We need a small brushless high-torque servo for 1/24 and 1/18 trail crawlers. Owners steer against rocks and stall the thing all day, and our current range has nothing this size that survives it. At 8.4 V I want 12.5 kg·cm (1.23 N·m) at stall, 0.31 N·m that it can hold for as long as it likes, and 1000 deg/s, so 60° in 0.06 s unloaded. Free play at the horn should stay under 1°. It'll see dust and 35 °C days. It doesn't need a water rating.

It has to drop into existing trucks. The bay is 24 x 13 mm, with 30 mm below the mounting plate including the lead's bend, and 12 mm above it. It's held by four M2 screws on 28 x 7.2 mm, or by two on the centreline 27.2 mm apart. The output axis sits 5.7 mm from the middle of that pattern, along the length. Horns are the 25-tooth, 4.9 mm type with an M2 screw. The receiver gives 4.8 to 8.4 V and a 500 to 2500 µs pulse for 180° of travel, through a three-way JR plug (good for 3 A steady, 5 A peak). Keep it under 26 g with the plug.

We'd make 20,000 a year and it has to leave the factory for $18 or less. We're a components maker with our own lines and toolroom, so tooling is fine where the volume pays for it. Two limits on our side: our gear hobs start at module 0.3, and we can't hone a bore under 3 mm. Otherwise how it's made, and what we buy in, is up to you.

**Design reasoning**

## What a stalled crawler asks of 24 x 13 mm

Heights below count from the underside of the case, and x from its middle toward the output.

- **Stall:** 1.23 N·m. A 10 mm horn turns that into a 123 N side push on the spline.
- **Stalling against the end stop:** 1.23 N·m / 3.5 mm ≈ 350 N on the stop.
- **Steady load:** 0.31 N·m, limited by heat.

## Motor and ratio

The motor stands upright beside the output. An 11.5 mm can in an 11.6 mm bore with 0.45 mm walls makes the case 12.5 mm wide there, which the bay allows. I buy a motor 12 mm long, 5700 rpm/V and 1.5 Ω, which gives 1.68 mN·m/A.

- The plug's 5 A peak gives 8.4 mN·m. With four greased meshes at about 93% each (75% in all), stall torque needs at least 1230 / (8.4 × 0.75) ≈ 195:1.
- Speed allows at most 47,900 rpm / 167 rpm = 287:1.

I take 230:1. Stall then needs 7.1 mN·m, or 4.3 A.

Holding 0.31 N·m takes 1.35 mN·m with no help from friction. That is 0.81 A and about 1 W in the winding. The case has about 2,440 mm² of surface, so at 10 W/m²K it runs some 41 K above the air. Hot copper has about a quarter more resistance, 1.88 Ω, which makes that 1.2 W and 50 K. The board's 20 mA at 8.4 V adds up to 0.17 W, or 7 K.

## Fitting 230:1 between motor and horn

| Choice | Taken | Alternative | Why it loses |
|---|---|---|---|
| Motor | 11.5 mm, case swells to 12.5 | 10 mm, straight walls | Torque for a given heat falls roughly with diameter squared, to 0.76; 1 W becomes 1.7 W, a 70 K rise |
| Gear axes | Three in line | Second gear loose on the output shaft | Its pinion must clear a 3 mm shaft, so it needs 20 teeth (20:46), and the room holds a wheel of about 68 (20:68); the train drops to about 145:1 and 0.91 N·m at 5 A |
| Small gears | Module 0.15 and 0.2, moulded | Module 0.3, hobbed | The first 4.35 mm centres hold only 29 teeth, 9:20, so 2.2:1 instead of 5.4:1 |
| Case | Milled aluminium | Glass-filled nylon | The stop's contact sees 350 / (0.95 × 2.25) ≈ 165 MPa, above what damp nylon takes, and nylon holds the heat in |
| Case process | Milling | Die casting | Walls go down to 0.3 mm, the grooves are undercut, and the seats need milling anyway |

| Mesh | Module | Teeth | Wheel face |
|---|---|---|---|
| Motor to first gear | 0.15 | 9:49 | 0.6 mm |
| First to second | 0.15 | 15:49 | 1 mm |
| Second to third | 0.2 | 10:38 | 2 mm |
| Third to output | 0.3 | 10:34 | 3.4 mm |

The first and third gears share a pin at x = −0.9. The second gear's pin is at x = −5.7, only 0.45 mm from the motor's axis, so it cannot stand on the deck. A 4 mm tower bridges the motor pinion and carries its lower bush. The second gear is a bell over that tower.

## The last mesh sets the steel

At a 5.1 mm pitch radius, stall puts 241 N on the teeth, or 261 N along the line of action. Contact stress is 190 × 2.38 × √(241 / (3.4 × 3.0) × 4.4 / 3.4) ≈ 2,500 MPa. Brass or plastic teeth are out. That is past even case-hardened steel's static limit of about 2,400 MPa, and the mesh before it sees as much. Both need wider faces before release, and how many stalls they must last is still to be asked.

The 1.6 mm pin is held at both ends, 8.05 mm between bush faces. As a plain beam under the last mesh it sees 261 × (8.05/4 − 3.4/8) / 0.40 ≈ 1,000 MPa. The mesh above adds to that and the gear's own stiffness relieves it. A bought hardened needle roller stands that once, where a soft pin would bend; its fatigue under stalls both ways is still to be worked out.

## Output shaft, bearings and stop

Wheel, journals, spline and stop dog are one piece. The spline's 4.3 mm root round the M2 hole sees about 83 MPa in torsion. A 5 x 8 x 2 bronze bush sits in the cover's roof, below the boss, and a 3 x 8 x 3 ball bearing under the deck, 11.5 mm apart between centres.

At stall the mesh puts about 146 N on the bush and 115 N on the ball bearing, which is typically rated at 180 N static. A 10 mm horn's push can bring the bush to about 300 N. A ball bearing of the bush's size is rated at only 120 N. The roof has only 2.1 mm of height under the top lip, and a 3 mm thick ball bearing would use about 1 mm of the 1.2 mm that the bay has left above, so I keep the servo low and take the bush. It sees 300 / (5 × 2) = 30 MPa, which greased bronze carries.

The bush costs about 0.02 mm of play, and some friction. At a coefficient of 0.1 that is 300 × 0.1 × 2.5 = 75 N·mm, which brings the stall current to about 4.5 A.

A push down on the spline goes through a shim into a 0.5 mm lip of the deck, past the bearing. The dog meets lugs on the deck at ±95°, just outside the commanded 180°, and so protects the position sensor.

## Knowing the angle, and keeping play down

A potentiometer plugs into the output shaft from below, so gear play does not upset its reading. I choose it over a magnetic encoder for the $18 aim. Its slit D shaft springs into a D socket without play and fits one way round only.

Backlash is 0.02 mm per mesh, about 0.35° at the horn. Pin and bearing clearances add to it, so the gear seats are H7 with their axes in a 0.02 mm zone.

## Pieces and how they are made

| Pieces | Material | Process | What it asks of the shape |
|---|---|---|---|
| Cover, middle case, cup | 6061-T6, anodised | Milled; cover to be laser-marked | Seats reachable from above or below |
| Output gear | 16MnCr5 | Metal injection moulded, teeth and upper journal hardened, journals ground | 1° draft on the lower hub |
| Three double gears, motor pinion | 16MnCr5 | Metal injection moulded, bores sized, hardened | Bores sized before hardening, since we cannot hone them |
| Four pin bushes | Brass C360 | Turned | Pressed in, up to 0.025 mm tight |
| Output bush | Phosphor bronze | Turned | Pressed in, up to 0.035 mm tight; bore held to ±0.004 mm |
| Board spacer | PA6 | Injection moulded | Both faces flat |
| Board | FR4 | Etched and soldered | 21 x 10 x 0.8 mm |
| Insulator | PET film | Die cut | Flat |
| Grommet | NBR | Moulded | Flange inside the cup |

Moulding each wheel with its pinion also saves cutting and joining two parts, which the cost aim favours. Pins, shims, the ball bearing, screws, motor, potentiometer and plugged lead are bought.

## Board and lead

The board lies under the motor, soldered to its three phase and five Hall pins against a 0.7 mm spacer. Three looped wires reach the potentiometer. Firmware, not yet written, must cap the current at what gives 1.23 N·m, drop it to 1.2 A after 1 s of stall, and cut the drive at 80 °C. The lead leaves through a grommet in the underside.

A long stall at the full 1.2 A makes about 2.2 W and would reach the cut-off. So the firmware must also lower the 1.2 A as the servo warms, to settle short of 80 °C: at about 0.7 A on a 35 °C day, which takes over a third off the push. Bare metal that hot still burns a finger. The cover's top therefore needs a laser-marked hot-surface sign, which isn't in the model yet, and the manual must tell the owner to let the servo cool before touching it.

## Building it and opening it again

1. Press the bushes and the ball bearing into middle case and cover.
2. Bond the pinion to the motor. Push the motor up into its bore with heat-conducting paste and screw it to the deck.
3. Slide the first gear under the tower, then set both pins.
4. Add the second gear, the output gear and the third gear, greased, with shims chosen for float. Grease the output bush and lower the cover.
5. Thread the lead's bare end through cup and grommet and solder it to the board. From below, fit the potentiometer, spacer and board, and solder the motor's pins.
6. Fit the cup and drive four M1.4 x 22 screws through it into the cover.

Those four screws free both ends. The cover lifts off with its bushes and exposes the gears. Changing the motor means unsoldering the board and lifting out the gears, which cover its screws.

## Check against the brief

| Target | Verdict |
|---|---|
| 1.23 N·m at 8.4 V | To be tested: the output bush carries the load at 30 MPa, and with its friction the motor needs about 4.5 A of the plug's 5 A. A hot winding draws only 8.4 / 1.88 ≈ 4.5 A, which leaves no margin: 0.1 Ω in lead and bridge would bring a hot servo down to about 1.15 N·m. So it needs a motor of lower resistance, or a ratio nearer 250:1. Surviving stalls all day isn't shown: the last two meshes are overloaded until their faces grow |
| 0.31 N·m lasting, 35 °C | To be tested: with no help from friction it takes 0.81 A and, with hot copper and the board, about 92 °C, past the cut-off. The 0.7 A that stays short of it gives 0.7 × 1.68 × 230 ≈ 270 N·mm, so friction must hold the last 0.04 N·m; if it can't, the case must shed more heat |
| 1000 deg/s | Met: about 1,250 deg/s unloaded, before friction, which would have to draw 1.1 A to bring it down to 1000 |
| 180° travel from a 500 to 2500 µs pulse | Room for it is met, with 190° between stops; the response to the pulse is to be tested once the firmware is written |
| Play under 1° | To be tested: estimated at 0.95°, of which 0.02 mm of play in the output bush makes about 0.1°; wear will add to it, so the last mesh must be closed up: 0.01 mm less backlash there gives back 0.11° |
| Bay and heights | Met: 23 x 12.5 mm in 24 x 13; about 26 mm of the 30 below the plate with the lead bent close, 10.8 mm of the 12 above |
| Screws, axis, spline, plug | Met: 2.4 mm holes on 28 x 7.2 mm, notches 27.2 mm apart, axis 5.7 mm off the middle, 25 teeth on 4.9 mm with M2, three-way JR plug |
| 4.8 to 8.4 V | To be tested on the board; torque falls with voltage |
| Under 26 g | To be weighed: 21.8 g budgeted, about 23 g adding up the pieces with the plug, and 1 to 2 g for a 150 mm lead, before the parts on the board |
| Dust | To be tested: close lips and a squeezed grommet, no gaskets; grit that gets in would wear the output bush, and the shaft would then need a seal |
| 20,000 a year, $18 | Not costed, which must come before tooling; served by moulded double gears, the potentiometer and bought pins |

Two more weak spots remain open. A full stall against the stop overloads the lower bearing, with about 300 N on its 180 N; a stronger bearing or a bronze bush must replace it. And the shallow grooves leave only 0.3 mm of wall at the motor's end; without them there it would be 0.45 mm, so they must go unless trial pieces hold.

design.py (build123d, millimetres) builds the pieces and their assembly, and ends with product, the parts list, where each made piece names the folder of its shop programs. Its other words: bodies: what moves as one, the first standing still; joins: how the copies of a body hold; joints: a tree, each at 0 in the pose drawn; stops: copies that meet at the end of a range; couples: gears, screws, belts and cables; cables: drawn only; order: each copy with the way it comes from, and how far; show: about six seconds of the product at work; stands: false if it is held, hung or bolted down; mounted: what a wall, door or bench holds; yearly: how many are made in a year; spec: the ratings, loads, sizes and flows of such a product; drives: what moves each axis; tools: tool points with their payload; tolerances: datums, sizes and fits that matter, by piece. Part 1 of 2:

FILE: design.py
"""Micro brushless servo, 12.5 kg cm: a three-piece aluminium case, four spur meshes, a 25-tooth output spline."""
import math

from build123d import *


# Case. Heights count from the underside of the bottom cup, x and y from its middle.
LENGTH, WIDTH, HEIGHT, CORNER_R = 23, 12, 27, 1
Z_LOWER_SEAM, Z_UPPER_SEAM = 8.6, 19
OUTPUT_X = 5.7
SWELL_R, SWELL_BLEND_R = 6.25, 4
WALL, ROOM_CHAMFER, ROOM_R = 0.7, 2.8, 1.3
RIM_PLAY, LIP_PLAY, RIM_WALL = 0.03, 0.08, 0.5
LEAD_IN, EDGE = 0.3, 0.15  # a lead-in; thin rims, pins and pilots have half of it on each partner

# Gear cover
TOP_CHAMFER, STEP = 0.25, 0.4
PLATE_R, PLATE_X, PLATE_HOLLOW, PLATE_CORNER_R = 4.9, (-10.7, 6), 0.7, 2.2
BOSS_D, SHAFT_HOLE_D = 9, 5.2
Z_PLATE, Z_BOSS = HEIGHT + STEP, HEIGHT + 2 * STEP
EAR_SPAN, Z_EAR, EAR_T, EAR_R, EAR_CHAMFER, EAR_FLARE = 32.2, 20.2, 1.5, 2, 0.2, 0.4
EAR_HOLE_D, EAR_HOLE_PITCH = 2.4, (28, 7.2)  # clearance for M2 mounting screws
NOTCH_W, NOTCH_PITCH = 2.5, 27.2  # the two-screw micro servo mount
Z_CEILING, LIP_RELIEF_D, GEAR_ROOM_R = 25.3, 7, 5.35

# Middle case
GROOVE_W, GROOVE_DEPTH, GROOVE_PITCH, Z_TOP_GROOVE = 1.1, 0.15, 2.2, 16.6
GROOVE_RUNOUT_R = 3  # the grooves end in the T-slot cutter's arc
GROOVES_MOTOR_END, GROOVES_OUTPUT_END = 3.3, (11.5, 9.5, 7.5, 5.9)
Z_RIM, Z_DECK, Z_BAY, Z_LIP = 20.2, 16.9, 12.6, 8
Z_LOW_RIM, RIM_STEP_X = 19.45, 2  # the rim steps down under the output wheel
TOWER_D, PINION_ROOM_D, WINDOW_R = 4, 2.5, 3.9  # the tower is as high as the rim
THRUST_LIP_T, THRUST_HOLE_D = 0.5, 3.4  # the deck over the lower bearing takes a push on the spline
Z_WINDOW = Z_DECK + GROOVE_W
LUG_Y, LUG_TIP, LUG_ROOT, LUG_CORNER_R = 3, 1.2, 1.8, 0.8
DECK_Y = WIDTH / 2 - WALL - RIM_PLAY - RIM_WALL

# Bottom cup
SCREW_NOTCH, SCREW_NOTCH_DEPTH = 2.5, 0.9
Z_FLOOR, Z_SHELF, Z_LEDGE, Z_BOARD = 0.6, 1.2, 1.7, 1.9
WELL_X, WELL_W, WELL_CHAMFER = (-10.3, 6.7), 9.6, 2.5

# Screws, M1.4 with small pan heads
THREAD_D, THREAD_PITCH, CLEAR_D, HEAD_D, HEAD_H = 1.4, 0.3, 1.5, 2.3, 0.8
HEAD_DOME_R, RECESS = 0.5, (1.2, 0.3, 0.55)  # the cross: span, width, depth
CASE_SCREW_PITCH = (20.6, 9.6)
CASE_SCREW_L, SHORT_SCREW_L, COVER_THREAD_L = 22, 3, 4.5

# Meshes from the motor to the output: module, pinion teeth, wheel teeth
MESHES = ((0.15, 9, 49), (0.15, 15, 49), (0.2, 10, 38), (0.3, 10, 34))
RETURN_MESH = 1  # the one that leads back to the motor's end
PRESSURE_ANGLE, SHIFTS = 22.5, (0.45, 0.7, 0.5, 0.5)  # each pinion is shifted out, and its wheel in
ADDENDUM, PINION_DEDENDUM, WHEEL_DEDENDUM = 0.9, 1.2, 1.1  # in modules; the pinions' roots are deeper, to clear the wheels' broad tips
PINION_RISE, WHEEL_RISE = 0.25, 0.55  # in modules; the round root rises so far up the flanks
BACKLASH = 0.02  # in each mesh
SEAT_POSITION = 0.02  # the zone that holds the axis of each seat of the gear train
BORE_BAND = (-0.01, 0.012)  # how far a gear's bore may be under and over its size
CENTRES = [m * (pinion + wheel) / 2 for m, pinion, wheel in MESHES]
RATIOS = [wheel / pinion for _, pinion, wheel in MESHES]
CENTRE_X = OUTPUT_X - CENTRES[3]
MOTOR_X, END_X = CENTRE_X - CENTRES[0], CENTRE_X - CENTRES[RETURN_MESH]
WHEEL_FACES = (0.6, 1, 2, 3.4)

# Pins, bushes and the gears' stack
CENTRE_PIN_D, CENTRE_PIN_L, END_PIN_D, END_PIN_L = 1.6, 10.8, 1, 7.8
PIN_PLAY = 0.015  # in the gears; each hardened lot is gauged, and gets its pins from the needle rollers' 0.002 grades
CENTRE_BUSH_D, END_BUSH_D, BUSH_L, BUSH_TIGHT = 3, 2.5, 1.4, 0.025
BUSH_PLAY = 0.02  # pressing a bush in leaves 0.01 of it
LOWER_BUSH_PROUD, UPPER_BUSH_PROUD = 0.2, 0.15  # the centre pin's bushes keep the wheels off deck and ceiling; the end pin's lie flush
CENTRE_SHIM_D, END_SHIM_D, OUTPUT_SHIM_D, SHIM_PLAY = 2.4, 2, 5, 0.05
SHIM_T, END_FLOAT, WHEEL_GAP = 0.1, 0.05, 0.15  # each shaft's float is set by choosing its shim, 0.05 to 0.2 thick
Z_GEAR_1 = Z_DECK + LOWER_BUSH_PROUD
Z_GEAR_2 = Z_GEAR_1 + WHEEL_FACES[0] + WHEEL_GAP
Z_CENTRE_SHIM = Z_GEAR_2 + WHEEL_FACES[1] + WHEEL_GAP + END_FLOAT
Z_GEAR_3 = Z_CENTRE_SHIM + SHIM_T
Z_LOWER_BUSH, Z_UPPER_BUSH, Z_TOWER_BUSH = Z_GEAR_1 - BUSH_L, Z_CEILING - UPPER_BUSH_PROUD, Z_RIM - BUSH_L
GEAR_1_L, GEAR_2_L, GEAR_3_L = Z_CENTRE_SHIM - END_FLOAT - Z_GEAR_1, Z_CEILING - END_FLOAT - Z_GEAR_2, Z_UPPER_BUSH - END_FLOAT - Z_GEAR_3
Z_OUTPUT_GEAR = Z_GEAR_3 + GEAR_3_L - WHEEL_FACES[2] - WHEEL_GAP - WHEEL_FACES[3]
BELL_BORE, BELL_D, BELL_WEB, BELL_DEPTH = 4.4, 5.4, 0.8, Z_RIM + SHIM_T - Z_GEAR_2  # the second gear is a bell over the tower
GEAR_2_HUB_D, PINION_2_FACE, BORE_CHAMFER, DRAFT = 3, 2.5, 0.1, 1
GEAR_1_SLIDE = 1.2  # it slides in under the tower before its pin is set
MOTOR_PINION_L, Z_MOTOR_PINION = 1.5, 16.35

# Output shaft: the 25T x 4.9 micro servo spline, with an M2 horn screw
SPLINE_TEETH, SPLINE_D, SPLINE_ROOT_D, SPLINE_LAND, SPLINE_CHAMFER = 25, 4.9, 4.3, 0.08, 0.45
Z_SPLINE, Z_TIP = 27.6, 31
HORN_THREAD_D, HORN_THREAD_PITCH, HORN_SINK_D = 2, 0.4, 2.4
HORN_THREAD_L = 4.5
OUTPUT_BUSH, LOWER_BEARING = (5, 8, 2), (3, 8, 3)  # a ball bearing as thin as the bush would be too weak
RING_RELIEF = 0.1  # between an inner ring and the case; above the output bush it holds grease
Z_LOWER_SEAT = Z_DECK - THRUST_LIP_T - RING_RELIEF
Z_LOWER_BEARING = Z_LOWER_SEAT - LOWER_BEARING[2]
BEARING_TIGHT, JOURNAL_PLAY = 0.01, 0.005
OUTPUT_BUSH_TIGHT, OUTPUT_BUSH_BAND = 0.035, (-0.004, 0.004)  # the band is for its bore, before it is pressed in
UPPER_SEAT_D, LOWER_SEAT_D = OUTPUT_BUSH[1], LOWER_BEARING[1] - BEARING_TIGHT
UPPER_JOURNAL_D, LOWER_JOURNAL_D = OUTPUT_BUSH[0] - JOURNAL_PLAY, LOWER_BEARING[0] - JOURNAL_PLAY
Z_LOWER_SHOULDER, Z_UPPER_SHOULDER = Z_DECK + SHIM_T, Z_CEILING - END_FLOAT
UPPER_HUB_D, LOWER_HUB_D = 5.3, 4.6
SOCKET_D, SOCKET_FLAT, SOCKET_L = 1.6, 0.3, 2  # a D socket, which takes the sensor's shaft one way round only
SOCKET_BAND = (-0.04, 0.02)  # under and over its size, so that the shaft always springs against it
DOG_OFFSET, DOG_REACH, DOG_L, TRAVEL = 1.3, 4.05, 2.35, 95  # the stop dog
STOP_X = OUTPUT_X - DOG_OFFSET

# Motor
MOTOR_D, MOTOR_L, Z_MOTOR, MOTOR_BORE_D = 11.5, 12, 15.4, 11.6
MOTOR_PILOT_D, MOTOR_PILOT_L, MOTOR_SCREW_PITCH, MOTOR_THREAD_L = 4, 0.8, 7, 2
Z_PILOT_SEAT = Z_MOTOR + MOTOR_PILOT_L + 2 * END_FLOAT
MOTOR_SHAFT_D, MOTOR_SHAFT_FLAT, GLUE_GAP = 0.8, 0.1, 0.02
PILOT_PLAY, SHAFT_PLAY = 0.01, 0.03  # the pilot alone sets the first mesh
MOTOR_SEAT_D = MOTOR_PILOT_D + PILOT_PLAY
MAGNET_D, MAGNET_L, AIR_GAP, END_CAP_L = 5, 7.5, 0.2, 2
PHASE_PIN_D, HALL_PIN_D, MOTOR_PIN_L = 0.6, 0.4, 1.8
PHASE_PINS = [(2.8 * k, 3.5) for k in range(-1, 2)]  # from the motor's axis
HALL_PINS = [(1.27 * k, -4) for k in range(-2, 3)]

# Potentiometer
POT_D, POT_L, POT_FLANGE_D, POT_FLANGE_T = 7.4, 3.2, 8.8, 0.6
POT_PILOT_D, POT_PILOT_L = LOWER_SEAT_D - SHAFT_PLAY, Z_LOWER_BEARING - END_FLOAT - Z_BAY  # it centres in the lower bearing's seat
POT_LUG, POT_LUG_D = (-4, 3.55), 2.3  # from its axis
POT_SHAFT_D, POT_END_PLAY = 2, 0.2
POT_TIGHT, POT_SLIT = 0.04, 0.3  # the shaft's end is slit, and its flat springs against the socket's
POT_TAG, POT_TAG_L, POT_TAGS = (0.3, 0.8), 1.2, [(1.3, 1.5 * k) for k in range(-1, 2)]

# Board, spacer and insulator
BOARD_T, BOARD_PLAY, INSULATOR_T, INSULATOR_PLAY = 0.8, 0.3, 0.1, 0.2
SPACER_D, SPACER_T, SPACER_HOLE_D = 11.3, Z_MOTOR - MOTOR_L - Z_BOARD - BOARD_T, 1
RESISTOR_ROWS, RESISTOR_SLOT_W, RESISTOR_SLOT_X = (0.2, -2.45), 1.1, -3  # the board's resistors under the motor lie in two slots
PHASE_HOLE_D, HALL_HOLE_D, LEAD_HOLE_D, LEAD_PAD_PITCH = 0.8, 0.6, 0.8, 1.3
SENSOR_PADS = [(OUTPUT_X + x, y) for x, y in POT_TAGS]
WIRE_D, WIRE_LOOP = 0.5, 2.4

# Grommet in the underside, lead and JR plug (three sockets for 0.64 square pins at 2.54)
GROMMET_X, GROMMET, GROMMET_TAPER, GROMMET_PROUD = 9.3, (3, 5.6), 0.3, 1.8
GROMMET_FLANGE, GROMMET_SQUEEZE = (3.6, 6.4), 0.15  # a side, so that it grips the lead
CORE_D, CORE_PITCH, LEAD_BEND_R = 1.1, 1.2, 3.4
LEAD_PADS = [(GROMMET_X, k * LEAD_PAD_PITCH) for k in (-1, 0, 1)]
PLUG, PLUG_COLLAR, PLUG_PITCH, PLUG_KEY = (14.5, 7.9, 2.6), (5, 8.3, 3), 2.54, 0.6
PLUG_MOUTH, PLUG_SOCKET, PLUG_NOSE = (1.7, 0.45), (0.8, 7), 0.25  # side and depth of each funnel, and of the socket behind it
PLUG_WINDOW, PLUG_WINDOW_X = (2.4, 1.4, 0.6), 8.5  # over each contact's latch
LEAD_TURN, LEAD_TURN_R, LEAD_RUN = 120, 4.6, 12
LIFT = GROMMET_PROUD + LEAD_BEND_R + CORE_PITCH / 2

CUT, TINY, UP, DOWN = Mode.SUBTRACT, 1e-6, [0, 0, 1], [0, 0, -1]


# ---------------------------------------------------------------- outlines

def level(z):
    return Plane.XY.offset(z)


def polar(radius, angle):
    return radius * math.cos(angle), radius * math.sin(angle)


def case_outline(swell=True):
    """The case in plan; middle case and cup swell round the motor."""
    with BuildSketch() as plan:
        RectangleRounded(LENGTH, WIDTH, CORNER_R)
        if swell:
            with BuildSketch(mode=Mode.PRIVATE) as barrel:
                Circle(SWELL_R)
                Rectangle(SWELL_R, 3 * SWELL_R, mode=Mode.INTERSECT)
            with Locations((MOTOR_X, 0)):
                add(barrel.sketch)
            fillet([v for v in plan.vertices() if abs(v.X - MOTOR_X) < SWELL_R / 2 and abs(abs(v.Y) - WIDTH / 2) < TINY], SWELL_BLEND_R)
    return plan.sketch


def room_outline(inset=0.0, cut_x=None, keep=Keep.TOP):
    """The eight-sided room between the four screws, or its part to one side of cut_x."""
    with BuildSketch() as plan:
        Rectangle(LENGTH - 2 * (WALL + inset), WIDTH - 2 * (WALL + inset))
        chamfer(plan.vertices(), ROOM_CHAMFER - inset * (2 - math.sqrt(2)))
        if cut_x is not None:
            split(bisect_by=Plane.YZ.offset(cut_x), keep=keep)
        fillet(plan.vertices(), ROOM_R)
    return plan.sketch


def room_with_round(x, radius):
    """The room, widened for a gear or the motor."""
    with BuildSketch() as plan:
        add(room_outline())
        with Locations((x, 0)):
            Circle(radius)
    return plan.sketch


def gear_room_outline():
    return room_with_round(OUTPUT_X, GEAR_ROOM_R)


def cup_room_outline():
    return room_with_round(MOTOR_X, MOTOR_BORE_D / 2)


def ear_outline(flare=0.0):
    """Both ears; the line of their chamfer flares out, so that it fades toward the walls."""
    with BuildSketch() as plan:
        RectangleRounded(EAR_SPAN, WIDTH, EAR_R)
        with GridLocations(NOTCH_PITCH + EAR_SPAN / 2, 0, 2, 1):
            SlotCenterToCenter(EAR_SPAN / 2, NOTCH_W, mode=CUT)
        fillet([v for v in plan.vertices() if abs(v.X) > EAR_SPAN / 2 - TINY and abs(v.Y) < NOTCH_W], EAR_R)
        if flare:
            side = [(EAR_SPAN / 2 - EAR_R, WIDTH / 2), (LENGTH / 2, WIDTH / 2 + flare), (-LENGTH / 2, WIDTH / 2 + flare), (EAR_R - EAR_SPAN / 2, WIDTH / 2)]
            for sign in (1, -1):
                Polygon(*((sign * x, sign * y) for x, y in side), align=None)
    return plan.sketch


def plate_outline():
    x0, x1 = PLATE_X
    with BuildSketch() as plan:
        with BuildLine():
            Line((x0, -PLATE_R), (x1, -PLATE_R))
            ThreePointArc((x1, -PLATE_R), (x1 + PLATE_R, 0), (x1, PLATE_R))
            Line((x1, PLATE_R), (x0, PLATE_R))
            ThreePointArc((x0, PLATE_R), (x0 + PLATE_HOLLOW, 0), (x0, -PLATE_R))
        make_face()
        fillet(plan.vertices().group_by(Axis.X)[0], PLATE_CORNER_R)
    return plan.sketch


def groove_start(length):
    """Distance from the middle of the case to where a groove of that length is at full depth."""
    return LENGTH / 2 - length + math.sqrt(GROOVE_DEPTH * (2 * GROOVE_RUNOUT_R - GROOVE_DEPTH))


def groove_outline(length, end):
    """A groove round the end +1 or -1 of the case, which runs out along both sides."""
    x0, x1, y, r = groove_start(length), LENGTH / 2 - GROOVE_DEPTH, WIDTH / 2 - GROOVE_DEPTH, GROOVE_RUNOUT_R
    with BuildSketch() as plan:
        with BuildLine():
            FilletPolyline((x0, -y), (x1, -y), (x1, y), (x0, y), radius=CORNER_R - GROOVE_DEPTH)
            RadiusArc((x0, y), (x0 - r, y + r), r)
            Polyline((x0 - r, y + r), (x1 + r, y + r), (x1 + r, -y - r), (x0 - r, -y - r))
            RadiusArc((x0 - r, -y - r), (x0, -y), r)
        make_face()
        if end < 0:
            mirror(about=Plane.YZ, mode=Mode.REPLACE)
    return plan.sketch


def deck_outline():
    """The gear deck inside its rim, with a stop lug on each side."""
    with BuildSketch() as plan:
        add(room_outline(RIM_PLAY + RIM_WALL))
        lug = ((STOP_X, LUG_Y), (STOP_X, DECK_Y), (STOP_X - LUG_ROOT, DECK_Y), (STOP_X - LUG_TIP, LUG_Y))
        Polygon(*lug, align=None, mode=CUT)
        Polygon(*((x, -y) for x, y in reversed(lug)), align=None, mode=CUT)
        for x, radius in ((STOP_X, LUG_CORNER_R), (STOP_X - LUG_ROOT, ROOM_R)):
            fillet([v for v in plan.vertices() if abs(v.X - x) < TINY and abs(v.Y) > LUG_Y + TINY], radius)
    return plan.sketch


def dog_outline():
    """The stop dog; at either end of the travel one flank lies flat on a lug."""
    lean = math.radians(TRAVEL - 90)
    root = DOG_OFFSET / math.cos(lean)
    tip = root - DOG_REACH * math.tan(lean)
    with BuildSketch() as plan:
        Polygon((0, -root), (DOG_REACH, -tip), (DOG_REACH, tip), (0, root), align=None)
    return plan.sketch


def bay_outline():
    """Room for the potentiometer, open to the motor's bore."""
    return room_outline(RIM_PLAY + RIM_WALL, MOTOR_X)


def lip_outline():
    """The lip that enters the cup, round the output end."""
    with BuildSketch() as plan:
        add(room_outline(LIP_PLAY))
        split(bisect_by=Plane.YZ)
    return plan.sketch


def shelf_outline():
    """The relief that keeps the cup off the board's pads and tracks."""
    return room_outline(0, WELL_X[1], Keep.BOTTOM)


def well_outline(inset=0.0):
    """The recess in the cup's floor for the parts under the board."""
    with BuildSketch() as plan:
        with Locations((sum(WELL_X) / 2, 0)):
            Rectangle(WELL_X[1] - WELL_X[0] - 2 * inset, WELL_W - 2 * inset)
        chamfer(plan.vertices().group_by(Axis.X)[0], WELL_CHAMFER)
        fillet(plan.vertices(), ROOM_R)
    return plan.sketch


def flange_outline(inset=0.0):
    """The grommet's flange, flush with its body at the end wall."""
    with BuildSketch() as plan:
        with Locations((GROMMET_X + (GROMMET[0] - GROMMET_FLANGE[0]) / 2, 0)):
            RectangleRounded(GROMMET_FLANGE[0] - 2 * inset, GROMMET_FLANGE[1] - 2 * inset, ROOM_R - inset)
    return plan.sketch


def flatted_round(d, flat):
    with BuildSketch() as plan:
        Circle(d / 2)
        split(bisect_by=Plane.YZ.offset(flat - d / 2))
    return plan.sketch


def teeth_outline(module, teeth, shift, dedendum, rise, tooth_first):
    """Involute teeth with round roots; a tooth points to +x, or else a gap to -x."""
    angle = math.radians(PRESSURE_ANGLE)
    pitch_r = module * teeth / 2
    base_r, tip_r, root_r = pitch_r * math.cos(angle), pitch_r + module * (ADDENDUM + shift), pitch_r - module * (dedendum - shift)
    foot_r = max(base_r, root_r + module * rise)

    def half_tooth(r):
        roll = math.acos(min(1, base_r / r))
        return (math.pi / 2 + 2 * shift * math.tan(angle) - BACKLASH / 2 / module) / teeth + math.tan(angle) - angle - math.tan(roll) + roll

    flank = [(r, half_tooth(r)) for r in (foot_r + (tip_r - foot_r) * (k / 4) ** 2 for k in range(5))]
    edges = []
    for k in range(teeth):
        middle = 2 * k * math.pi / teeth + (0 if tooth_first else math.pi + math.pi / teeth)
        rising = [polar(r, middle - a) for r, a in flank]
        falling = [polar(r, middle + a) for r, a in reversed(flank)]
        root, next_foot = polar(root_r, middle + math.pi / teeth), polar(foot_r, middle + 2 * math.pi / teeth - half_tooth(foot_r))
        edges += [Edge.make_spline(rising), Edge.make_line(rising[-1], falling[0]),
                  Edge.make_spline(falling), Edge.make_three_point_arc(falling[-1], root, next_foot)]
    return Face(Wire(edges))


def pinion_outline(mesh):
    return teeth_outline(MESHES[mesh][0], MESHES[mesh][1], SHIFTS[mesh], PINION_DEDENDUM, PINION_RISE, mesh != RETURN_MESH)


def wheel_outline(mesh):
    return teeth_outline(MESHES[mesh][0], MESHES[mesh][2], -SHIFTS[mesh], WHEEL_DEDENDUM, WHEEL_RISE, mesh == RETURN_MESH)


def spline_outline():
    pitch, land = 2 * math.pi / SPLINE_TEETH, SPLINE_LAND / SPLINE_D
    tooth = ((SPLINE_ROOT_D, land - pitch / 2), (SPLINE_D, -land), (SPLINE_D, land), (SPLINE_ROOT_D, pitch / 2 - land))
    with BuildSketch() as plan:
        Polygon(*(polar(d / 2, k * pitch + a) for k in range(SPLINE_TEETH) for d, a in tooth), align=None)
    return plan.sketch


def raise_up(outline, z0, z1, mode=Mode.ADD, taper=0):
    """Extrudes an outline from z0 to z1 in the part that is being built."""
    return extrude(level(z0) * outline, amount=z1 - z0, dir=(0, 0, 1), taper=taper, mode=mode)


def disc(d, places=((0, 0),)):
    with BuildSketch() as plan:
        with Locations(*places):
            Circle(d / 2)
    return plan.sketch


def grid(pitch):
    return [(sx * pitch[0] / 2, sy * pitch[1] / 2) for sx in (-1, 1) for sy in (-1, 1)]


def edges_at(part, z):
    return part.edges().filter_by_position(Axis.Z, z - TINY, z + TINY).filter_by(lambda e: abs((e @ 0).Z - (e @ 1).Z) < TINY)


def mouth_at(part, z):
    """The edge of the largest opening in the face at that height."""
    face = part.faces().filter_by(Plane.XY).filter_by_position(Axis.Z, z - TINY, z + TINY).sort_by(SortBy.AREA)[-1]
    return face.inner_wires().sort_by(SortBy.LENGTH)[-1].edges()


def rims_at(part, z, d):
    return edges_at(part, z).filter_by(GeomType.CIRCLE).filter_by(lambda e: abs(e.radius - d / 2) < TINY and e.is_closed)


CASE_SCREWS, EAR_HOLES = grid(CASE_SCREW_PITCH), grid(EAR_HOLE_PITCH)
MOTOR_SCREWS = [(MOTOR_X, s * MOTOR_SCREW_PITCH / 2) for s in (-1, 1)]
POT_SCREWS = [(OUTPUT_X + POT_LUG[0], s * POT_LUG[1]) for s in (-1, 1)]
ON_OUTPUT, ON_CENTRE, ON_END, ON_MOTOR = [(OUTPUT_X, 0)], [(CENTRE_X, 0)], [(END_X, 0)], [(MOTOR_X, 0)]
GROOVE_LEVELS = [Z_TOP_GROOVE - k * GROOVE_PITCH for k in range(len(GROOVES_OUTPUT_END))]


# ---------------------------------------------------------------- case

def make_gear_cover():
    z_ear_top, z_seat = Z_EAR + EAR_T, Z_CEILING + OUTPUT_BUSH[2]
    with BuildPart() as cover:
        raise_up(ear_outline(EAR_FLARE), Z_EAR, z_ear_top)
        raise_up(disc(EAR_HOLE_D, EAR_HOLES), Z_EAR, z_ear_top, CUT)
        chamfer(edges_at(cover, z_ear_top), EAR_CHAMFER)
        for side in (Plane.XZ, -Plane.XZ):
            split(bisect_by=side.offset(-WIDTH / 2))
        raise_up(case_outline(swell=False), Z_UPPER_SEAM, HEIGHT)
        chamfer(edges_at(cover, HEIGHT), TOP_CHAMFER)
        raise_up(plate_outline(), HEIGHT, Z_PLATE)
        chamfer(edges_at(cover, Z_PLATE), TOP_CHAMFER)
        raise_up(disc(BOSS_D, ON_OUTPUT), Z_PLATE, Z_BOSS)
        chamfer(edges_at(cover, Z_BOSS), TOP_CHAMFER)
        raise_up(disc(SHAFT_HOLE_D, ON_OUTPUT), Z_CEILING, Z_BOSS, CUT)
        # Gear room, seats and threads
        raise_up(gear_room_outline(), Z_UPPER_SEAM, Z_CEILING, CUT)
        raise_up(disc(UPPER_SEAT_D, ON_OUTPUT), Z_CEILING, z_seat, CUT)
        raise_up(disc(LIP_RELIEF_D, ON_OUTPUT), z_seat, z_seat + RING_RELIEF, CUT)
        raise_up(disc(CENTRE_BUSH_D, ON_CENTRE), Z_CEILING, Z_UPPER_BUSH + BUSH_L, CUT)
        raise_up(disc(END_BUSH_D, ON_END), Z_CEILING, Z_CEILING + BUSH_L, CUT)
        raise_up(disc(THREAD_D, CASE_SCREWS), Z_UPPER_SEAM, Z_UPPER_SEAM + COVER_THREAD_L, CUT)
        chamfer(rims_at(cover, Z_CEILING, UPPER_SEAT_D), LEAD_IN)
        chamfer([*rims_at(cover, Z_CEILING, CENTRE_BUSH_D), *rims_at(cover, Z_CEILING, END_BUSH_D)], EDGE)
        chamfer(mouth_at(cover, Z_UPPER_SEAM), EDGE)
    return cover.part


def make_middle_case():
    with BuildPart() as case:
        raise_up(case_outline(), Z_LOWER_SEAM, Z_UPPER_SEAM)
        for z, length in zip(GROOVE_LEVELS, GROOVES_OUTPUT_END):
            raise_up(groove_outline(length, 1), z, z + GROOVE_W, CUT)
            raise_up(groove_outline(GROOVES_MOTOR_END, -1), z, z + GROOVE_W, CUT)
        # Gear deck: locating rim, stop lugs, and a tower that bridges the motor pinion
        raise_up(room_outline(RIM_PLAY), Z_UPPER_SEAM, Z_RIM)
        chamfer(edges_at(case, Z_RIM), EDGE)
        with BuildSketch(level(Z_LOW_RIM)):
            with Locations((RIM_STEP_X, 0)):
                Rectangle(LENGTH, WIDTH, align=(Align.MIN, Align.CENTER))
        extrude(amount=Z_RIM - Z_LOW_RIM, mode=CUT)
        raise_up(deck_outline(), Z_DECK, Z_RIM, CUT)
        raise_up(disc(TOWER_D, ON_END), Z_DECK, Z_RIM)
        raise_up(disc(2 * WINDOW_R, ON_CENTRE), Z_DECK, Z_WINDOW, CUT)
        raise_up(disc(END_BUSH_D, ON_END), Z_TOWER_BUSH, Z_RIM, CUT)
        raise_up(disc(CENTRE_BUSH_D, ON_CENTRE), Z_LOWER_BUSH, Z_DECK, CUT)
        raise_up(disc(THRUST_HOLE_D, ON_OUTPUT), Z_LOWER_SEAT, Z_DECK, CUT)
        chamfer([*rims_at(case, Z_DECK, THRUST_HOLE_D), *rims_at(case, Z_DECK, CENTRE_BUSH_D), *rims_at(case, Z_RIM, END_BUSH_D)], EDGE)
        # Underside: lip, sensor bay, bearing seat and motor bore
        raise_up(lip_outline(), Z_LIP, Z_LOWER_SEAM)
        chamfer(edges_at(case, Z_LIP), EDGE)
        raise_up(bay_outline(), Z_LIP, Z_BAY, CUT)
        raise_up(disc(LOWER_SEAT_D, ON_OUTPUT), Z_BAY, Z_LOWER_SEAT, CUT)
        raise_up(disc(LIP_RELIEF_D, ON_OUTPUT), Z_LOWER_SEAT, Z_LOWER_SEAT + RING_RELIEF, CUT)
        raise_up(disc(MOTOR_BORE_D, ON_MOTOR), Z_LIP, Z_MOTOR, CUT)
        raise_up(disc(MOTOR_SEAT_D, ON_MOTOR), Z_MOTOR, Z_PILOT_SEAT, CUT)
        raise_up(disc(PINION_ROOM_D, ON_MOTOR), Z_MOTOR, Z_WINDOW, CUT)
        chamfer(rims_at(case, Z_BAY, LOWER_SEAT_D), LEAD_IN)
        chamfer(rims_at(case, Z_MOTOR, MOTOR_SEAT_D), EDGE)
        raise_up(disc(CLEAR_D, MOTOR_SCREWS), Z_MOTOR, Z_DECK, CUT)
        raise_up(disc(THREAD_D, POT_SCREWS), Z_BAY, Z_DECK, CUT)
        raise_up(disc(CLEAR_D, CASE_SCREWS), Z_LOWER_SEAM, Z_UPPER_SEAM, CUT)
    return case.part


def screw_notch_outline():
    with BuildSketch() as plan:
        with GridLocations(LENGTH, WIDTH, 2, 2):
            RectangleRounded(2 * SCREW_NOTCH, 2 * SCREW_NOTCH, ROOM_R)
    return plan.sketch


def window_outline(inset=0.0):
    with BuildSketch() as plan:
        with Locations((GROMMET_X, 0)):
            RectangleRounded(GROMMET[0] - 2 * inset, GROMMET[1] - 2 * inset, ROOM_R - inset)
    return plan.sketch


def make_bottom_cup():
    with BuildPart() as cup:
        raise_up(case_outline(), 0, Z_LOWER_SEAM)
        raise_up(screw_notch_outline(), 0, SCREW_NOTCH_DEPTH, CUT)
        raise_up(disc(CLEAR_D, CASE_SCREWS), 0, Z_LOWER_SEAM, CUT)
        raise_up(window_outline(), 0, Z_SHELF, CUT)
        # Room for motor and board, with a ledge that backs the board at the lead's end
        raise_up(cup_room_outline(), Z_LEDGE, Z_LOWER_SEAM, CUT)
        raise_up(shelf_outline(), Z_SHELF, Z_LEDGE, CUT)
        raise_up(well_outline(), Z_FLOOR, Z_SHELF, CUT)
        raise_up(flange_outline(), Z_SHELF, Z_LEDGE, CUT)
        chamfer(mouth_at(cup, Z_LOWER_SEAM), EDGE)
    return cup.part


# ---------------------------------------------------------------- gear train
# The gears are metal-injection moulded, each wheel in one with its pinion, since this shop's hobs begin at module 0.3
# Their bores are broached before the thin case is put on, which moves them 0.002 at most, since it hones no bore under 3

def make_motor_pinion(stock=0.0):
    """Its flatted bore centres it on the motor's shaft; stock is left for sizing."""
    with BuildPart() as pinion:
        raise_up(pinion_outline(0), 0, MOTOR_PINION_L)
        raise_up(flatted_round(MOTOR_SHAFT_D + GLUE_GAP - 2 * stock, MOTOR_SHAFT_FLAT), 0, MOTOR_PINION_L, CUT)
    return pinion.part


def cut_bore(gear, pin_d, length, z_mouth, stock):
    """The bore for a pin, with a lead-in where the pin enters; stock is left for sizing."""
    d = pin_d + PIN_PLAY - 2 * stock
    raise_up(disc(d), 0, length, CUT)
    chamfer(rims_at(gear, z_mouth, d), BORE_CHAMFER + stock)


def make_first_gear(stock=0.0):
    with BuildPart() as gear:
        raise_up(wheel_outline(0), 0, WHEEL_FACES[0])
        raise_up(pinion_outline(1), WHEEL_FACES[0], GEAR_1_L)
        cut_bore(gear, CENTRE_PIN_D, GEAR_1_L, GEAR_1_L, stock)
    return gear.part


def make_second_gear(stock=0.0):
    with BuildPart() as gear:
        raise_up(wheel_outline(1), 0, WHEEL_FACES[1])
        raise_up(disc(BELL_D), WHEEL_FACES[1], BELL_DEPTH + BELL_WEB, taper=DRAFT)
        raise_up(disc(GEAR_2_HUB_D), BELL_DEPTH + BELL_WEB, GEAR_2_L - PINION_2_FACE, taper=DRAFT)
        raise_up(pinion_outline(2), GEAR_2_L - PINION_2_FACE, GEAR_2_L)
        raise_up(disc(BELL_BORE), 0, BELL_DEPTH, CUT, taper=DRAFT)
        cut_bore(gear, END_PIN_D, GEAR_2_L, BELL_DEPTH, stock)
    return gear.part


def make_third_gear(stock=0.0):
    with BuildPart() as gear:
        raise_up(pinion_outline(3), 0, GEAR_3_L - WHEEL_FACES[2])
        raise_up(wheel_outline(2), GEAR_3_L - WHEEL_FACES[2], GEAR_3_L)
        cut_bore(gear, CENTRE_PIN_D, GEAR_3_L, 0, stock)
    return gear.part


def make_output_gear(stock=0.0, hole_d=HORN_THREAD_D, hole_l=HORN_THREAD_L):
    """Gear, journals and spline in one, at the case's heights; stock is left on the journals."""
    z_gear_top = Z_OUTPUT_GEAR + WHEEL_FACES[3]
    lower_r, upper_r, tip_r = LOWER_JOURNAL_D / 2 + stock, UPPER_JOURNAL_D / 2 + stock, SPLINE_D / 2 - SPLINE_CHAMFER
    hub_r = LOWER_HUB_D / 2 + (Z_OUTPUT_GEAR - Z_LOWER_SHOULDER) * math.tan(math.radians(DRAFT))
    with BuildPart() as gear:
        raise_up(spline_outline(), Z_SPLINE - LEAD_IN, Z_TIP)
        with BuildSketch(Plane.XZ):
            Polygon((tip_r, Z_TIP), (tip_r + 1, Z_TIP - 1), (tip_r + 1, Z_TIP), align=None)
        revolve(axis=Axis.Z, mode=CUT)
        # Journals, hubs, teeth, stop dog and the sensor's socket
        with BuildSketch(Plane.XZ):
            Polygon((0, Z_LOWER_BEARING), (lower_r - LEAD_IN - stock, Z_LOWER_BEARING), (lower_r, Z_LOWER_BEARING + LEAD_IN + stock),
                    (lower_r, Z_LOWER_SHOULDER), (LOWER_HUB_D / 2, Z_LOWER_SHOULDER), (hub_r, Z_OUTPUT_GEAR), (hub_r, z_gear_top),
                    (UPPER_HUB_D / 2, z_gear_top), (UPPER_HUB_D / 2, Z_UPPER_SHOULDER), (upper_r, Z_UPPER_SHOULDER),
                    (upper_r, Z_SPLINE - LEAD_IN - stock), (upper_r - LEAD_IN - stock, Z_SPLINE), (0, Z_SPLINE), align=None)
        revolve(axis=Axis.Z)
        raise_up(wheel_outline(3), Z_OUTPUT_GEAR, z_gear_top)
        raise_up(dog_outline(), Z_OUTPUT_GEAR - DOG_L, Z_OUTPUT_GEAR)
        raise_up(flatted_round(SOCKET_D, SOCKET_FLAT), Z_LOWER_BEARING, Z_LOWER_BEARING + SOCKET_L, CUT)
        chamfer(mouth_at(gear, Z_LOWER_BEARING), EDGE)
        raise_up(disc(hole_d), Z_TIP - hole_l, Z_TIP, CUT)
        chamfer(rims_at(gear, Z_TIP, hole_d), (HORN_SINK_D - hole_d) / 2)
    return gear.part


def ring(bore, outside, length, edge=0.0):
    with BuildPart() as part:
        raise_up(disc(outside), 0, length)
        if edge:
            chamfer(part.edges().filter_by(GeomType.CIRCLE), edge)
        if bore:
            raise_up(disc(bore), 0, length, CUT)
    return part.part


def make_bush(pin_d, seat_d):
    """The pin enters from +z."""
    with BuildPart() as bush:
        add(ring(pin_d + BUSH_PLAY, seat_d + BUSH_TIGHT, BUSH_L, EDGE))
        chamfer(rims_at(bush, BUSH_L, pin_d + BUSH_PLAY), EDGE)
    return bush.part


def make_pin_bush():
    return make_bush(CENTRE_PIN_D, CENTRE_BUSH_D)


def make_end_bush():
    return make_bush(END_PIN_D, END_BUSH_D)


def make_output_bush():
    """The shaft enters from -z; its shoulder meets the bore's rim, so the lead-in there is small."""
    bore = UPPER_JOURNAL_D + BUSH_PLAY
    with BuildPart() as bush:
        add(ring(bore, UPPER_SEAT_D + OUTPUT_BUSH_TIGHT, OUTPUT_BUSH[2], EDGE))
        chamfer(rims_at(bush, 0, bore), BORE_CHAMFER / 2)
    return bush.part


def make_centre_pin():
    return ring(0, CENTRE_PIN_D, CENTRE_PIN_L, EDGE)


def make_end_pin():
    return ring(0, END_PIN_D, END_PIN_L, EDGE)


def make_shim(pin_d, outside):
    return ring(pin_d + SHIM_PLAY, outside, SHIM_T)


def make_inner_ring(size):
    bore, outside, width = size
    return ring(bore, bore + (outside - bore) * 0.3, width)


def make_outer_ring(size):
    """The outer ring, with the balls and their cage as one band."""
    bore, outside, width = size
    with BuildPart() as part:
        add(ring(bore + (outside - bore) * 0.7, outside, width, SHIM_T))
        raise_up(disc(outside - (outside - bore) * 0.25), SHIM_T, width - SHIM_T)
        raise_up(disc(bore + (outside - bore) * 0.35), 0, width, CUT)
    return part.part


# ---------------------------------------------------------------- motor, sensor and board

def make_motor_stator():
    """Can, winding, end caps with their bearings, and terminal pins; the front face is at z = 0."""
    with BuildPart() as stator:
        raise_up(disc(MOTOR_D), -MOTOR_L, 0)
        chamfer(stator.edges().filter_by(GeomType.CIRCLE), LEAD_IN)
        raise_up(disc(MOTOR_PILOT_D), 0, MOTOR_PILOT_L)
        chamfer(edges_at(stator, MOTOR_PILOT_L), EDGE)
        raise_up(disc(MAGNET_D + 2 * AIR_GAP), END_CAP_L - MOTOR_L, -END_CAP_L, CUT)
        raise_up(disc(MOTOR_SHAFT_D + SHAFT_PLAY), END_CAP_L / 4 - MOTOR_L, MOTOR_PILOT_L, CUT)
        raise_up(disc(THREAD_D, [(0, y) for _, y in MOTOR_SCREWS]), -MOTOR_THREAD_L, 0, CUT)
        raise_up(disc(PHASE_PIN_D, PHASE_PINS), -MOTOR_L - MOTOR_PIN_L, -MOTOR_L)
        raise_up(disc(HALL_PIN_D, HALL_PINS), -MOTOR_L - MOTOR_PIN_L, -MOTOR_L)
    return stator.part


def make_motor_rotor():
    z_flat = Z_MOTOR_PINION - Z_MOTOR
    with BuildPart() as rotor:
        raise_up(disc(MOTOR_SHAFT_D), END_CAP_L / 3 - MOTOR_L, z_flat)
        raise_up(flatted_round(MOTOR_SHAFT_D, MOTOR_SHAFT_FLAT), z_flat, z_flat + MOTOR_PINION_L)
        raise_up(disc(MAGNET_D), -(MOTOR_L + MAGNET_L) / 2, -(MOTOR_L - MAGNET_L) / 2)
    return rotor.part


def make_pot_body():
    """Its flange's face is at z = 0."""
    lugs = [(x - OUTPUT_X, y) for x, y in POT_SCREWS]
    with BuildPart() as body:
        raise_up(disc(POT_D), -POT_L, 0)
        raise_up(disc(POT_FLANGE_D), -POT_FLANGE_T, 0)
        with BuildSketch(level(-POT_FLANGE_T)):
            for lug in lugs:
                SlotCenterPoint((lug[0] / 2, lug[1] / 2), lug, POT_LUG_D)
        extrude(amount=POT_FLANGE_T)
        raise_up(disc(CLEAR_D, lugs), -POT_FLANGE_T, 0, CUT)
        raise_up(disc(POT_PILOT_D), 0, POT_PILOT_L)
        raise_up(disc(LIP_RELIEF_D), POT_PILOT_L - POT_END_PLAY, POT_PILOT_L, CUT)
        raise_up(disc(POT_SHAFT_D + SHAFT_PLAY), POT_FLANGE_T - POT_L, POT_PILOT_L, CUT)
        with BuildSketch(level(-POT_L)):
            with Locations(*POT_TAGS):
                Rectangle(*POT_TAG)
        extrude(amount=-POT_TAG_L)
    return body.part


def make_pot_shaft():
    """Its slit D end is a little thicker across the flat than the output shaft's socket, so that it follows without play."""
    z_socket = Z_LOWER_BEARING - Z_BAY
    z_root, z_end = z_socket - POT_END_PLAY, z_socket + SOCKET_L - POT_END_PLAY
    with BuildPart() as shaft:
        raise_up(disc(POT_SHAFT_D), POT_FLANGE_T + POT_END_PLAY - POT_L, z_root)
        raise_up(flatted_round(SOCKET_D, SOCKET_FLAT - POT_TIGHT), z_root, z_end)
        chamfer(edges_at(shaft, z_end), EDGE)
        with BuildSketch(level(z_root)):
            with Locations((SOCKET_FLAT / 2, 0)):
                Rectangle(POT_SLIT, POT_SHAFT_D)
        extrude(amount=SOCKET_L, mode=CUT)
    return shaft.part


def make_board_spacer():
    """It slips over the motor's pins, and the board is soldered tight against it."""
    with BuildPart() as spacer:
        with BuildSketch():
            Circle(SPACER_D / 2)
            with Locations(*PHASE_PINS):
                Circle(SPACER_HOLE_D / 2, mode=CUT)
            SlotCenterPoint(HALL_PINS[2], HALL_PINS[-1], SPACER_HOLE_D, mode=CUT)
            for y in RESISTOR_ROWS:
                SlotCenterPoint((SPACER_D / 2, y), (RESISTOR_SLOT_X, y), RESISTOR_SLOT_W, mode=CUT)
        extrude(amount=SPACER_T)
    return spacer.part


def make_control_board():
    with BuildPart() as board:
        raise_up(room_outline(BOARD_PLAY), 0, BOARD_T)
        for d, places in ((PHASE_HOLE_D, PHASE_PINS), (HALL_HOLE_D, HALL_PINS)):
            raise_up(disc(d, [(MOTOR_X + x, y) for x, y in places]), 0, BOARD_T, CUT)
        raise_up(disc(LEAD_HOLE_D, LEAD_PADS), 0, BOARD_T, CUT)
    return board.part


def make_insulator():
    with BuildPart() as sheet:
        raise_up(well_outline(INSULATOR_PLAY), 0, INSULATOR_T)
    return sheet.part


# ---------------------------------------------------------------- grommet, plug and screws

def make_grommet():
    """At the case's heights and at its free size: the cup's window squeezes it onto the lead."""
    with BuildPart() as grommet:
        loft([level(-GROMMET_PROUD) * window_outline(GROMMET_TAPER), level(-GROMMET_PROUD / 3) * window_outline(-GROMMET_SQUEEZE)])
        raise_up(window_outline(-GROMMET_SQUEEZE), -GROMMET_PROUD / 3, Z_SHELF)
        raise_up(flange_outline(-GROMMET_SQUEEZE), Z_SHELF, Z_BOARD)
        with BuildSketch(level(-GROMMET_PROUD)):
            with Locations((GROMMET_X, 0)):
                SlotCenterToCenter(2 * CORE_PITCH, CORE_D, rotation=90)
        extrude(amount=GROMMET_PROUD + Z_BOARD, mode=CUT)
    return grommet.part


def make_plug():
    """The lead enters at the origin, and the sockets face +x."""
    length, width, height = PLUG
    with BuildPart() as plug:
        with BuildSketch(Plane.YZ) as section:
            Rectangle(width, height)
            chamfer(section.vertices().group_by(Axis.Y)[-1], PLUG_KEY)
        extrude(amount=length)
        chamfer(plug.edges().group_by(Axis.X)[-1], PLUG_NOSE)
        with BuildSketch(Plane.YZ):
            Rectangle(*PLUG_COLLAR[1:])
        extrude(amount=PLUG_COLLAR[0])
        for (side, depth), taper in ((PLUG_MOUTH, 45), (PLUG_SOCKET, 0)):
            with BuildSketch(Plane.YZ.offset(length)):
                with GridLocations(PLUG_PITCH, 0, 3, 1):
                    Rectangle(side, side)
            extrude(amount=-depth, taper=taper, mode=CUT)
        with BuildSketch(level(height / 2)):
            with Locations((PLUG_WINDOW_X, 0)), GridLocations(0, PLUG_PITCH, 1, 3):
                Rectangle(*PLUG_WINDOW[:2])
        extrude(amount=-PLUG_WINDOW[2], mode=CUT)
    return plug.part


def make_screw(length):
    """Cross-recessed pan head; it bears on z = 0, and the shank points down."""
    with BuildPart() as screw:
        raise_up(disc(HEAD_D), 0, HEAD_H)
        fillet(edges_at(screw, HEAD_H), HEAD_DOME_R)
        fillet(edges_at(screw, 0), EDGE)
        raise_up(disc(THREAD_D), -length, 0)
        chamfer(edges_at(screw, -length), EDGE)
        with BuildSketch(level(HEAD_H)):
            with PolarLocations(0, 2, angular_range=180):
                Rectangle(*RECESS[:2])
        extrude(amount=-RECESS[2], mode=CUT)
    return screw.part


# ---------------------------------------------------------------- assembly

def at(x, y, z):
    """A place in the case, in the product's frame."""
    return [x, y, z + LIFT]


def place(x, y, z, turn=(0, 0, 0)):
    return Location(at(x, y, z), turn)


def lead_way(core):
    """Points and headings of core -1, 0 or 1: down through the grommet, along the floor, and round to the plug behind the case."""
    y, r = core * CORE_PITCH, LEAD_TURN_R - core * CORE_PITCH
    way = [(at(GROMMET_X, y, Z_BOARD), DOWN)]
    for a in map(math.radians, (0, 45, 90)):
        way.append((at(GROMMET_X + LEAD_BEND_R * (1 - math.cos(a)), y, -GROMMET_PROUD - LEAD_BEND_R * math.sin(a)), [math.sin(a), 0, -math.cos(a)]))
    for a in (math.radians(LEAD_TURN * k / 3) for k in (1, 2, 3)):
        way.append(([GROMMET_X + LEAD_BEND_R + r * math.sin(a), LEAD_TURN_R - r * math.cos(a), CORE_PITCH / 2], [math.cos(a), math.sin(a), 0]))
    (x, y, _), heading = way[-1]
    return [*way, ([x + LEAD_RUN * heading[0], y + LEAD_RUN * heading[1], PLUG_COLLAR[2] / 2], heading)]


def sensor_wire_way(x, y):
    """From a tag of the potentiometer to its pad, in a loop that lets the board be drawn out for soldering."""
    top, bottom = Z_BAY - POT_L - POT_TAG_L, Z_BOARD + BOARD_T
    r, back, forth = (top - bottom) / 4, [-1, 0, 0], [1, 0, 0]
    way = ((0, 0, DOWN), (r, 1, back), (r + WIRE_LOOP, 1, back), (2 * r + WIRE_LOOP, 2, DOWN), (r + WIRE_LOOP, 3, forth), (r, 3, forth), (0, 4, DOWN))
    return [(at(x - aside, y, top - drop * r), heading) for aside, drop, heading in way]

if __name__ == "__main__":
    pin_bush, end_bush, case_screw, short_screw = make_pin_bush(), make_end_bush(), make_screw(CASE_SCREW_L), make_screw(SHORT_SCREW_L)
    OVER = (180, 0, 0)
    assembly = Compound(children=[
        place(0, 0, 0) * make_middle_case(),  # Middle case-1
        place(0, 0, 0) * make_gear_cover(),  # Gear cover-1
        place(0, 0, 0) * make_bottom_cup(),  # Bottom cup-1
        *[place(x, y, SCREW_NOTCH_DEPTH, OVER) * case_screw for x, y in CASE_SCREWS],  # Case screw
        place(OUTPUT_X, 0, 0) * make_output_gear(),  # Output gear-1
        place(OUTPUT_X, 0, Z_CEILING) * make_output_bush(),  # Output bush-1
        place(OUTPUT_X, 0, Z_LOWER_BEARING) * make_inner_ring(LOWER_BEARING),  # Lower bearing inner ring-1
        place(OUTPUT_X, 0, Z_LOWER_BEARING) * make_outer_ring(LOWER_BEARING),  # Lower bearing outer ring-1
        place(CENTRE_X, 0, Z_GEAR_3) * make_third_gear(),  # Third gear-1
        place(END_X, 0, Z_GEAR_2) * make_second_gear(),  # Second gear-1
        place(CENTRE_X, 0, Z_GEAR_1) * make_first_gear(),  # First gear-1
        place(MOTOR_X, 0, Z_MOTOR_PINION) * make_motor_pinion(),  # Motor pinion-1
        place(CENTRE_X, 0, Z_LOWER_BUSH) * pin_bush,  # Pin bush-1
        place(CENTRE_X, 0, Z_UPPER_BUSH + BUSH_L, OVER) * pin_bush,  # Pin bush-2
        place(END_X, 0, Z_TOWER_BUSH) * end_bush,  # End bush-1
        place(END_X, 0, Z_CEILING + BUSH_L, OVER) * end_bush,  # End bush-2
        place(CENTRE_X, 0, Z_LOWER_BUSH) * make_centre_pin(),  # Centre pin-1
        place(END_X, 0, Z_TOWER_BUSH) * make_end_pin(),  # End pin-1
        place(CENTRE_X, 0, Z_CENTRE_SHIM) * make_shim(CENTRE_PIN_D, CENTRE_SHIM_D),  # Centre shim-1
        place(OUTPUT_X, 0, Z_DECK) * make_shim(LOWER_BEARING[0], OUTPUT_SHIM_D),  # Output shim-1
        place(END_X, 0, Z_RIM) * make_shim(END_PIN_D, END_SHIM_D),  # End shim-1
        place(MOTOR_X, 0, Z_MOTOR) * make_motor_stator(),  # Motor stator-1
        place(MOTOR_X, 0, Z_MOTOR) * make_motor_rotor(),  # Motor rotor-1
        *[place(x, y, Z_DECK) * short_screw for x, y in MOTOR_SCREWS],  # Short screw
        place(OUTPUT_X, 0, Z_BAY) * make_pot_body(),  # Potentiometer body-1
        place(OUTPUT_X, 0, Z_BAY) * make_pot_shaft(),  # Potentiometer shaft-1
        *[place(x, y, Z_BAY - POT_FLANGE_T, OVER) * short_screw for x, y in POT_SCREWS],  # Short screw
        place(MOTOR_X, 0, Z_BOARD + BOARD_T) * make_board_spacer(),  # Board spacer-1
        place(0, 0, Z_BOARD) * make_control_board(),  # Control board-1
        place(0, 0, Z_FLOOR) * make_insulator(),  # Insulator-1
        place(0, 0, 0) * make_grommet(),  # Grommet-1
        Location(lead_way(0)[-1][0], (0, 0, LEAD_TURN)) * make_plug(),  # Plug-1
    ])

ALUMINIUM, GEAR_STEEL = "aluminium 6061-T6", "case-hardening steel 16MnCr5"
MOTOR = "brushless inner-rotor motor 11.5 x 12 with Hall sensors and a plastic rear cap, 8.4 V, 5700 rpm/V, 1.5 ohm, 9.4 mNm stall"
POT = "servo potentiometer 5k, 210 deg, slit 1.6 mm D shaft"


def thread(male, z0, z1, x=0, y=0, d=THREAD_D, pitch=THREAD_PITCH):
    return {"male": male, "d": d, "pitch": pitch, "from": [x, y, z0], "to": [x, y, z1]}


def hinge(name, x, z):
    return {"name": name, "type": "hinge", "on": "case", "moves": name, "at": at(x, 0, z), "axis": UP}


def seat(x, z, d):
    """A seat that sets a mesh: its size and place are held closer than the rest of the piece."""
    return {"at": [x, 0, z], "d": d, "size": "H7", "position": SEAT_POSITION}


def sized(d, z, band=BORE_BAND):
    """A gear's bore, as it is gauged after hardening."""
    return {"features": [{"at": [d / 2, 0, z], "size": list(band)}]}


def put(*copies, way=UP, travel=20):
    return {"put": list(copies), "from": way, "travel": travel}


product = {
    "name": "Micro brushless servo 12.5 kg cm",
    "yearly": 20000,
    "pieces": {
        "Gear cover": {"folder": "gear_cover", "material": ALUMINIUM, "finish": "#1c1c1e anodised aluminium",
                       "threads": [thread(False, Z_UPPER_SEAM, Z_UPPER_SEAM + COVER_THREAD_L, x, y) for x, y in CASE_SCREWS]},
        "Middle case": {"folder": "middle_case", "material": ALUMINIUM, "finish": "#0a8ad8 anodised aluminium",
                        "threads": [thread(False, Z_BAY, Z_DECK, x, y) for x, y in POT_SCREWS]},
        "Bottom cup": {"folder": "bottom_cup", "material": ALUMINIUM, "finish": "#1c1c1e anodised aluminium"},
        "Output gear": {"folder": "output_gear", "material": GEAR_STEEL, "finish": "nickel",
                        "threads": [thread(False, Z_TIP, Z_TIP - HORN_THREAD_L, d=HORN_THREAD_D, pitch=HORN_THREAD_PITCH)]},
        "Third gear": {"folder": "third_gear", "material": GEAR_STEEL, "finish": "steel"},
        "Second gear": {"folder": "second_gear", "material": GEAR_STEEL, "finish": "steel"},
        "First gear": {"folder": "first_gear", "material": GEAR_STEEL, "finish": "steel"},
        "Motor pinion": {"folder": "motor_pinion", "material": GEAR_STEEL, "finish": "steel"},
        "Pin bush": {"folder": "pin_bush", "material": "brass C360", "finish": "brass"},
        "End bush": {"folder": "end_bush", "material": "brass C360", "finish": "brass"},
        "Output bush": {"folder": "output_bush", "material": "phosphor bronze", "finish": "bronze"},
        "Board spacer": {"folder": "board_spacer", "material": "PA6", "finish": "white plastic"},
        "Control board": {"folder": "control_board", "material": "FR4", "finish": "green plastic"},
        "Insulator": {"folder": "insulator", "material": "PET", "finish": "#c8841e plastic"},
        "Grommet": {"folder": "grommet", "material": "rubber NBR", "finish": "black rubber"},
        "Centre pin": {"bought": "needle roller 1.6 x 10.8, hardened and ground", "material": "bearing steel 100Cr6", "finish": "steel"},
        "End pin": {"bought": "needle roller 1 x 7.8, hardened and ground", "material": "bearing steel 100Cr6", "finish": "steel"},
        "Centre shim": {"bought": "shim washer 1.6 x 2.4 x 0.1", "material": "phosphor bronze", "finish": "bronze"},
        "End shim": {"bought": "shim washer 1 x 2 x 0.1", "material": "phosphor bronze", "finish": "bronze"},
        "Output shim": {"bought": "shim washer 3 x 5 x 0.1", "material": "phosphor bronze", "finish": "bronze"},
        "Lower bearing inner ring": {"bought": "ball bearing 693 3x8x3", "material": "bearing steel 100Cr6", "finish": "steel", "grams": 0.18},
        "Lower bearing outer ring": {"bought": "ball bearing 693 3x8x3", "material": "bearing steel 100Cr6", "finish": "steel", "grams": 0.42},
        "Motor stator": {"bought": MOTOR, "material": "steel", "finish": "nickel", "grams": 5,
                         "threads": [thread(False, 0, -MOTOR_THREAD_L, 0, y) for _, y in MOTOR_SCREWS]},
        "Motor rotor": {"bought": MOTOR, "material": "steel", "finish": "steel", "grams": 1.2},
        "Potentiometer body": {"bought": POT, "material": "PBT-GF30", "finish": "black plastic", "grams": 0.4},
        "Potentiometer shaft": {"bought": POT, "material": "acetal (POM)", "finish": "black plastic", "grams": 0.03},
        "Case screw": {"bought": "pan head screw M1.4x22, cross recess PH00, with locking patch", "material": "steel", "finish": "blackened steel",
                       "threads": [thread(True, 0, -CASE_SCREW_L)]},
        "Short screw": {"bought": "pan head screw M1.4x3, cross recess PH00, with locking patch", "material": "steel", "finish": "blackened steel",
                        "threads": [thread(True, 0, -SHORT_SCREW_L)]},
        "Plug": {"bought": "JR servo plug, 3 crimped sockets at 2.54, 3 A lasting, 5 A peak", "material": "PA6", "finish": "black plastic", "grams": 0.5},
    },
    "tolerances": {
        "Middle case": {"datums": [[0, WIDTH / 2 - WALL / 2, Z_UPPER_SEAM], [CENTRE_X, CENTRE_BUSH_D / 2, Z_LOWER_BUSH + BUSH_L / 2],
                                   [END_X, END_BUSH_D / 2, Z_TOWER_BUSH + BUSH_L / 2]],
                        "features": [seat(CENTRE_X, Z_LOWER_BUSH + BUSH_L / 2, CENTRE_BUSH_D), seat(END_X, Z_TOWER_BUSH + BUSH_L / 2, END_BUSH_D),
                                     seat(MOTOR_X, Z_MOTOR + MOTOR_PILOT_L / 2, MOTOR_SEAT_D),
                                     seat(OUTPUT_X, Z_LOWER_BEARING + LOWER_BEARING[2] / 2, LOWER_SEAT_D)]},
        "Gear cover": {"features": [seat(CENTRE_X, Z_UPPER_BUSH + BUSH_L / 2, CENTRE_BUSH_D), seat(END_X, Z_CEILING + BUSH_L / 2, END_BUSH_D),
                                    seat(OUTPUT_X, Z_CEILING + OUTPUT_BUSH[2] / 2, UPPER_SEAT_D)]},
        "Pin bush": {"features": [{"at": [(CENTRE_BUSH_D + BUSH_TIGHT) / 2, 0, BUSH_L / 2], "size": "h7"}]},
        "End bush": {"features": [{"at": [(END_BUSH_D + BUSH_TIGHT) / 2, 0, BUSH_L / 2], "size": "h7"}]},
        "Output bush": {"features": [{"at": [(UPPER_SEAT_D + OUTPUT_BUSH_TIGHT) / 2, 0, OUTPUT_BUSH[2] / 2], "size": "h7"},
                                     {"at": [(UPPER_JOURNAL_D + BUSH_PLAY) / 2, 0, OUTPUT_BUSH[2] / 2], "size": list(OUTPUT_BUSH_BAND)}]},
        "Motor pinion": sized(MOTOR_SHAFT_D + GLUE_GAP, MOTOR_PINION_L / 2),
        "First gear": sized(CENTRE_PIN_D + PIN_PLAY, GEAR_1_L / 2),
        "Second gear": sized(END_PIN_D + PIN_PLAY, GEAR_2_L / 2),
        "Third gear": sized(CENTRE_PIN_D + PIN_PLAY, GEAR_3_L / 2),
        "Output gear": sized(SOCKET_D, Z_LOWER_BEARING + SOCKET_L / 2, SOCKET_BAND),
    },
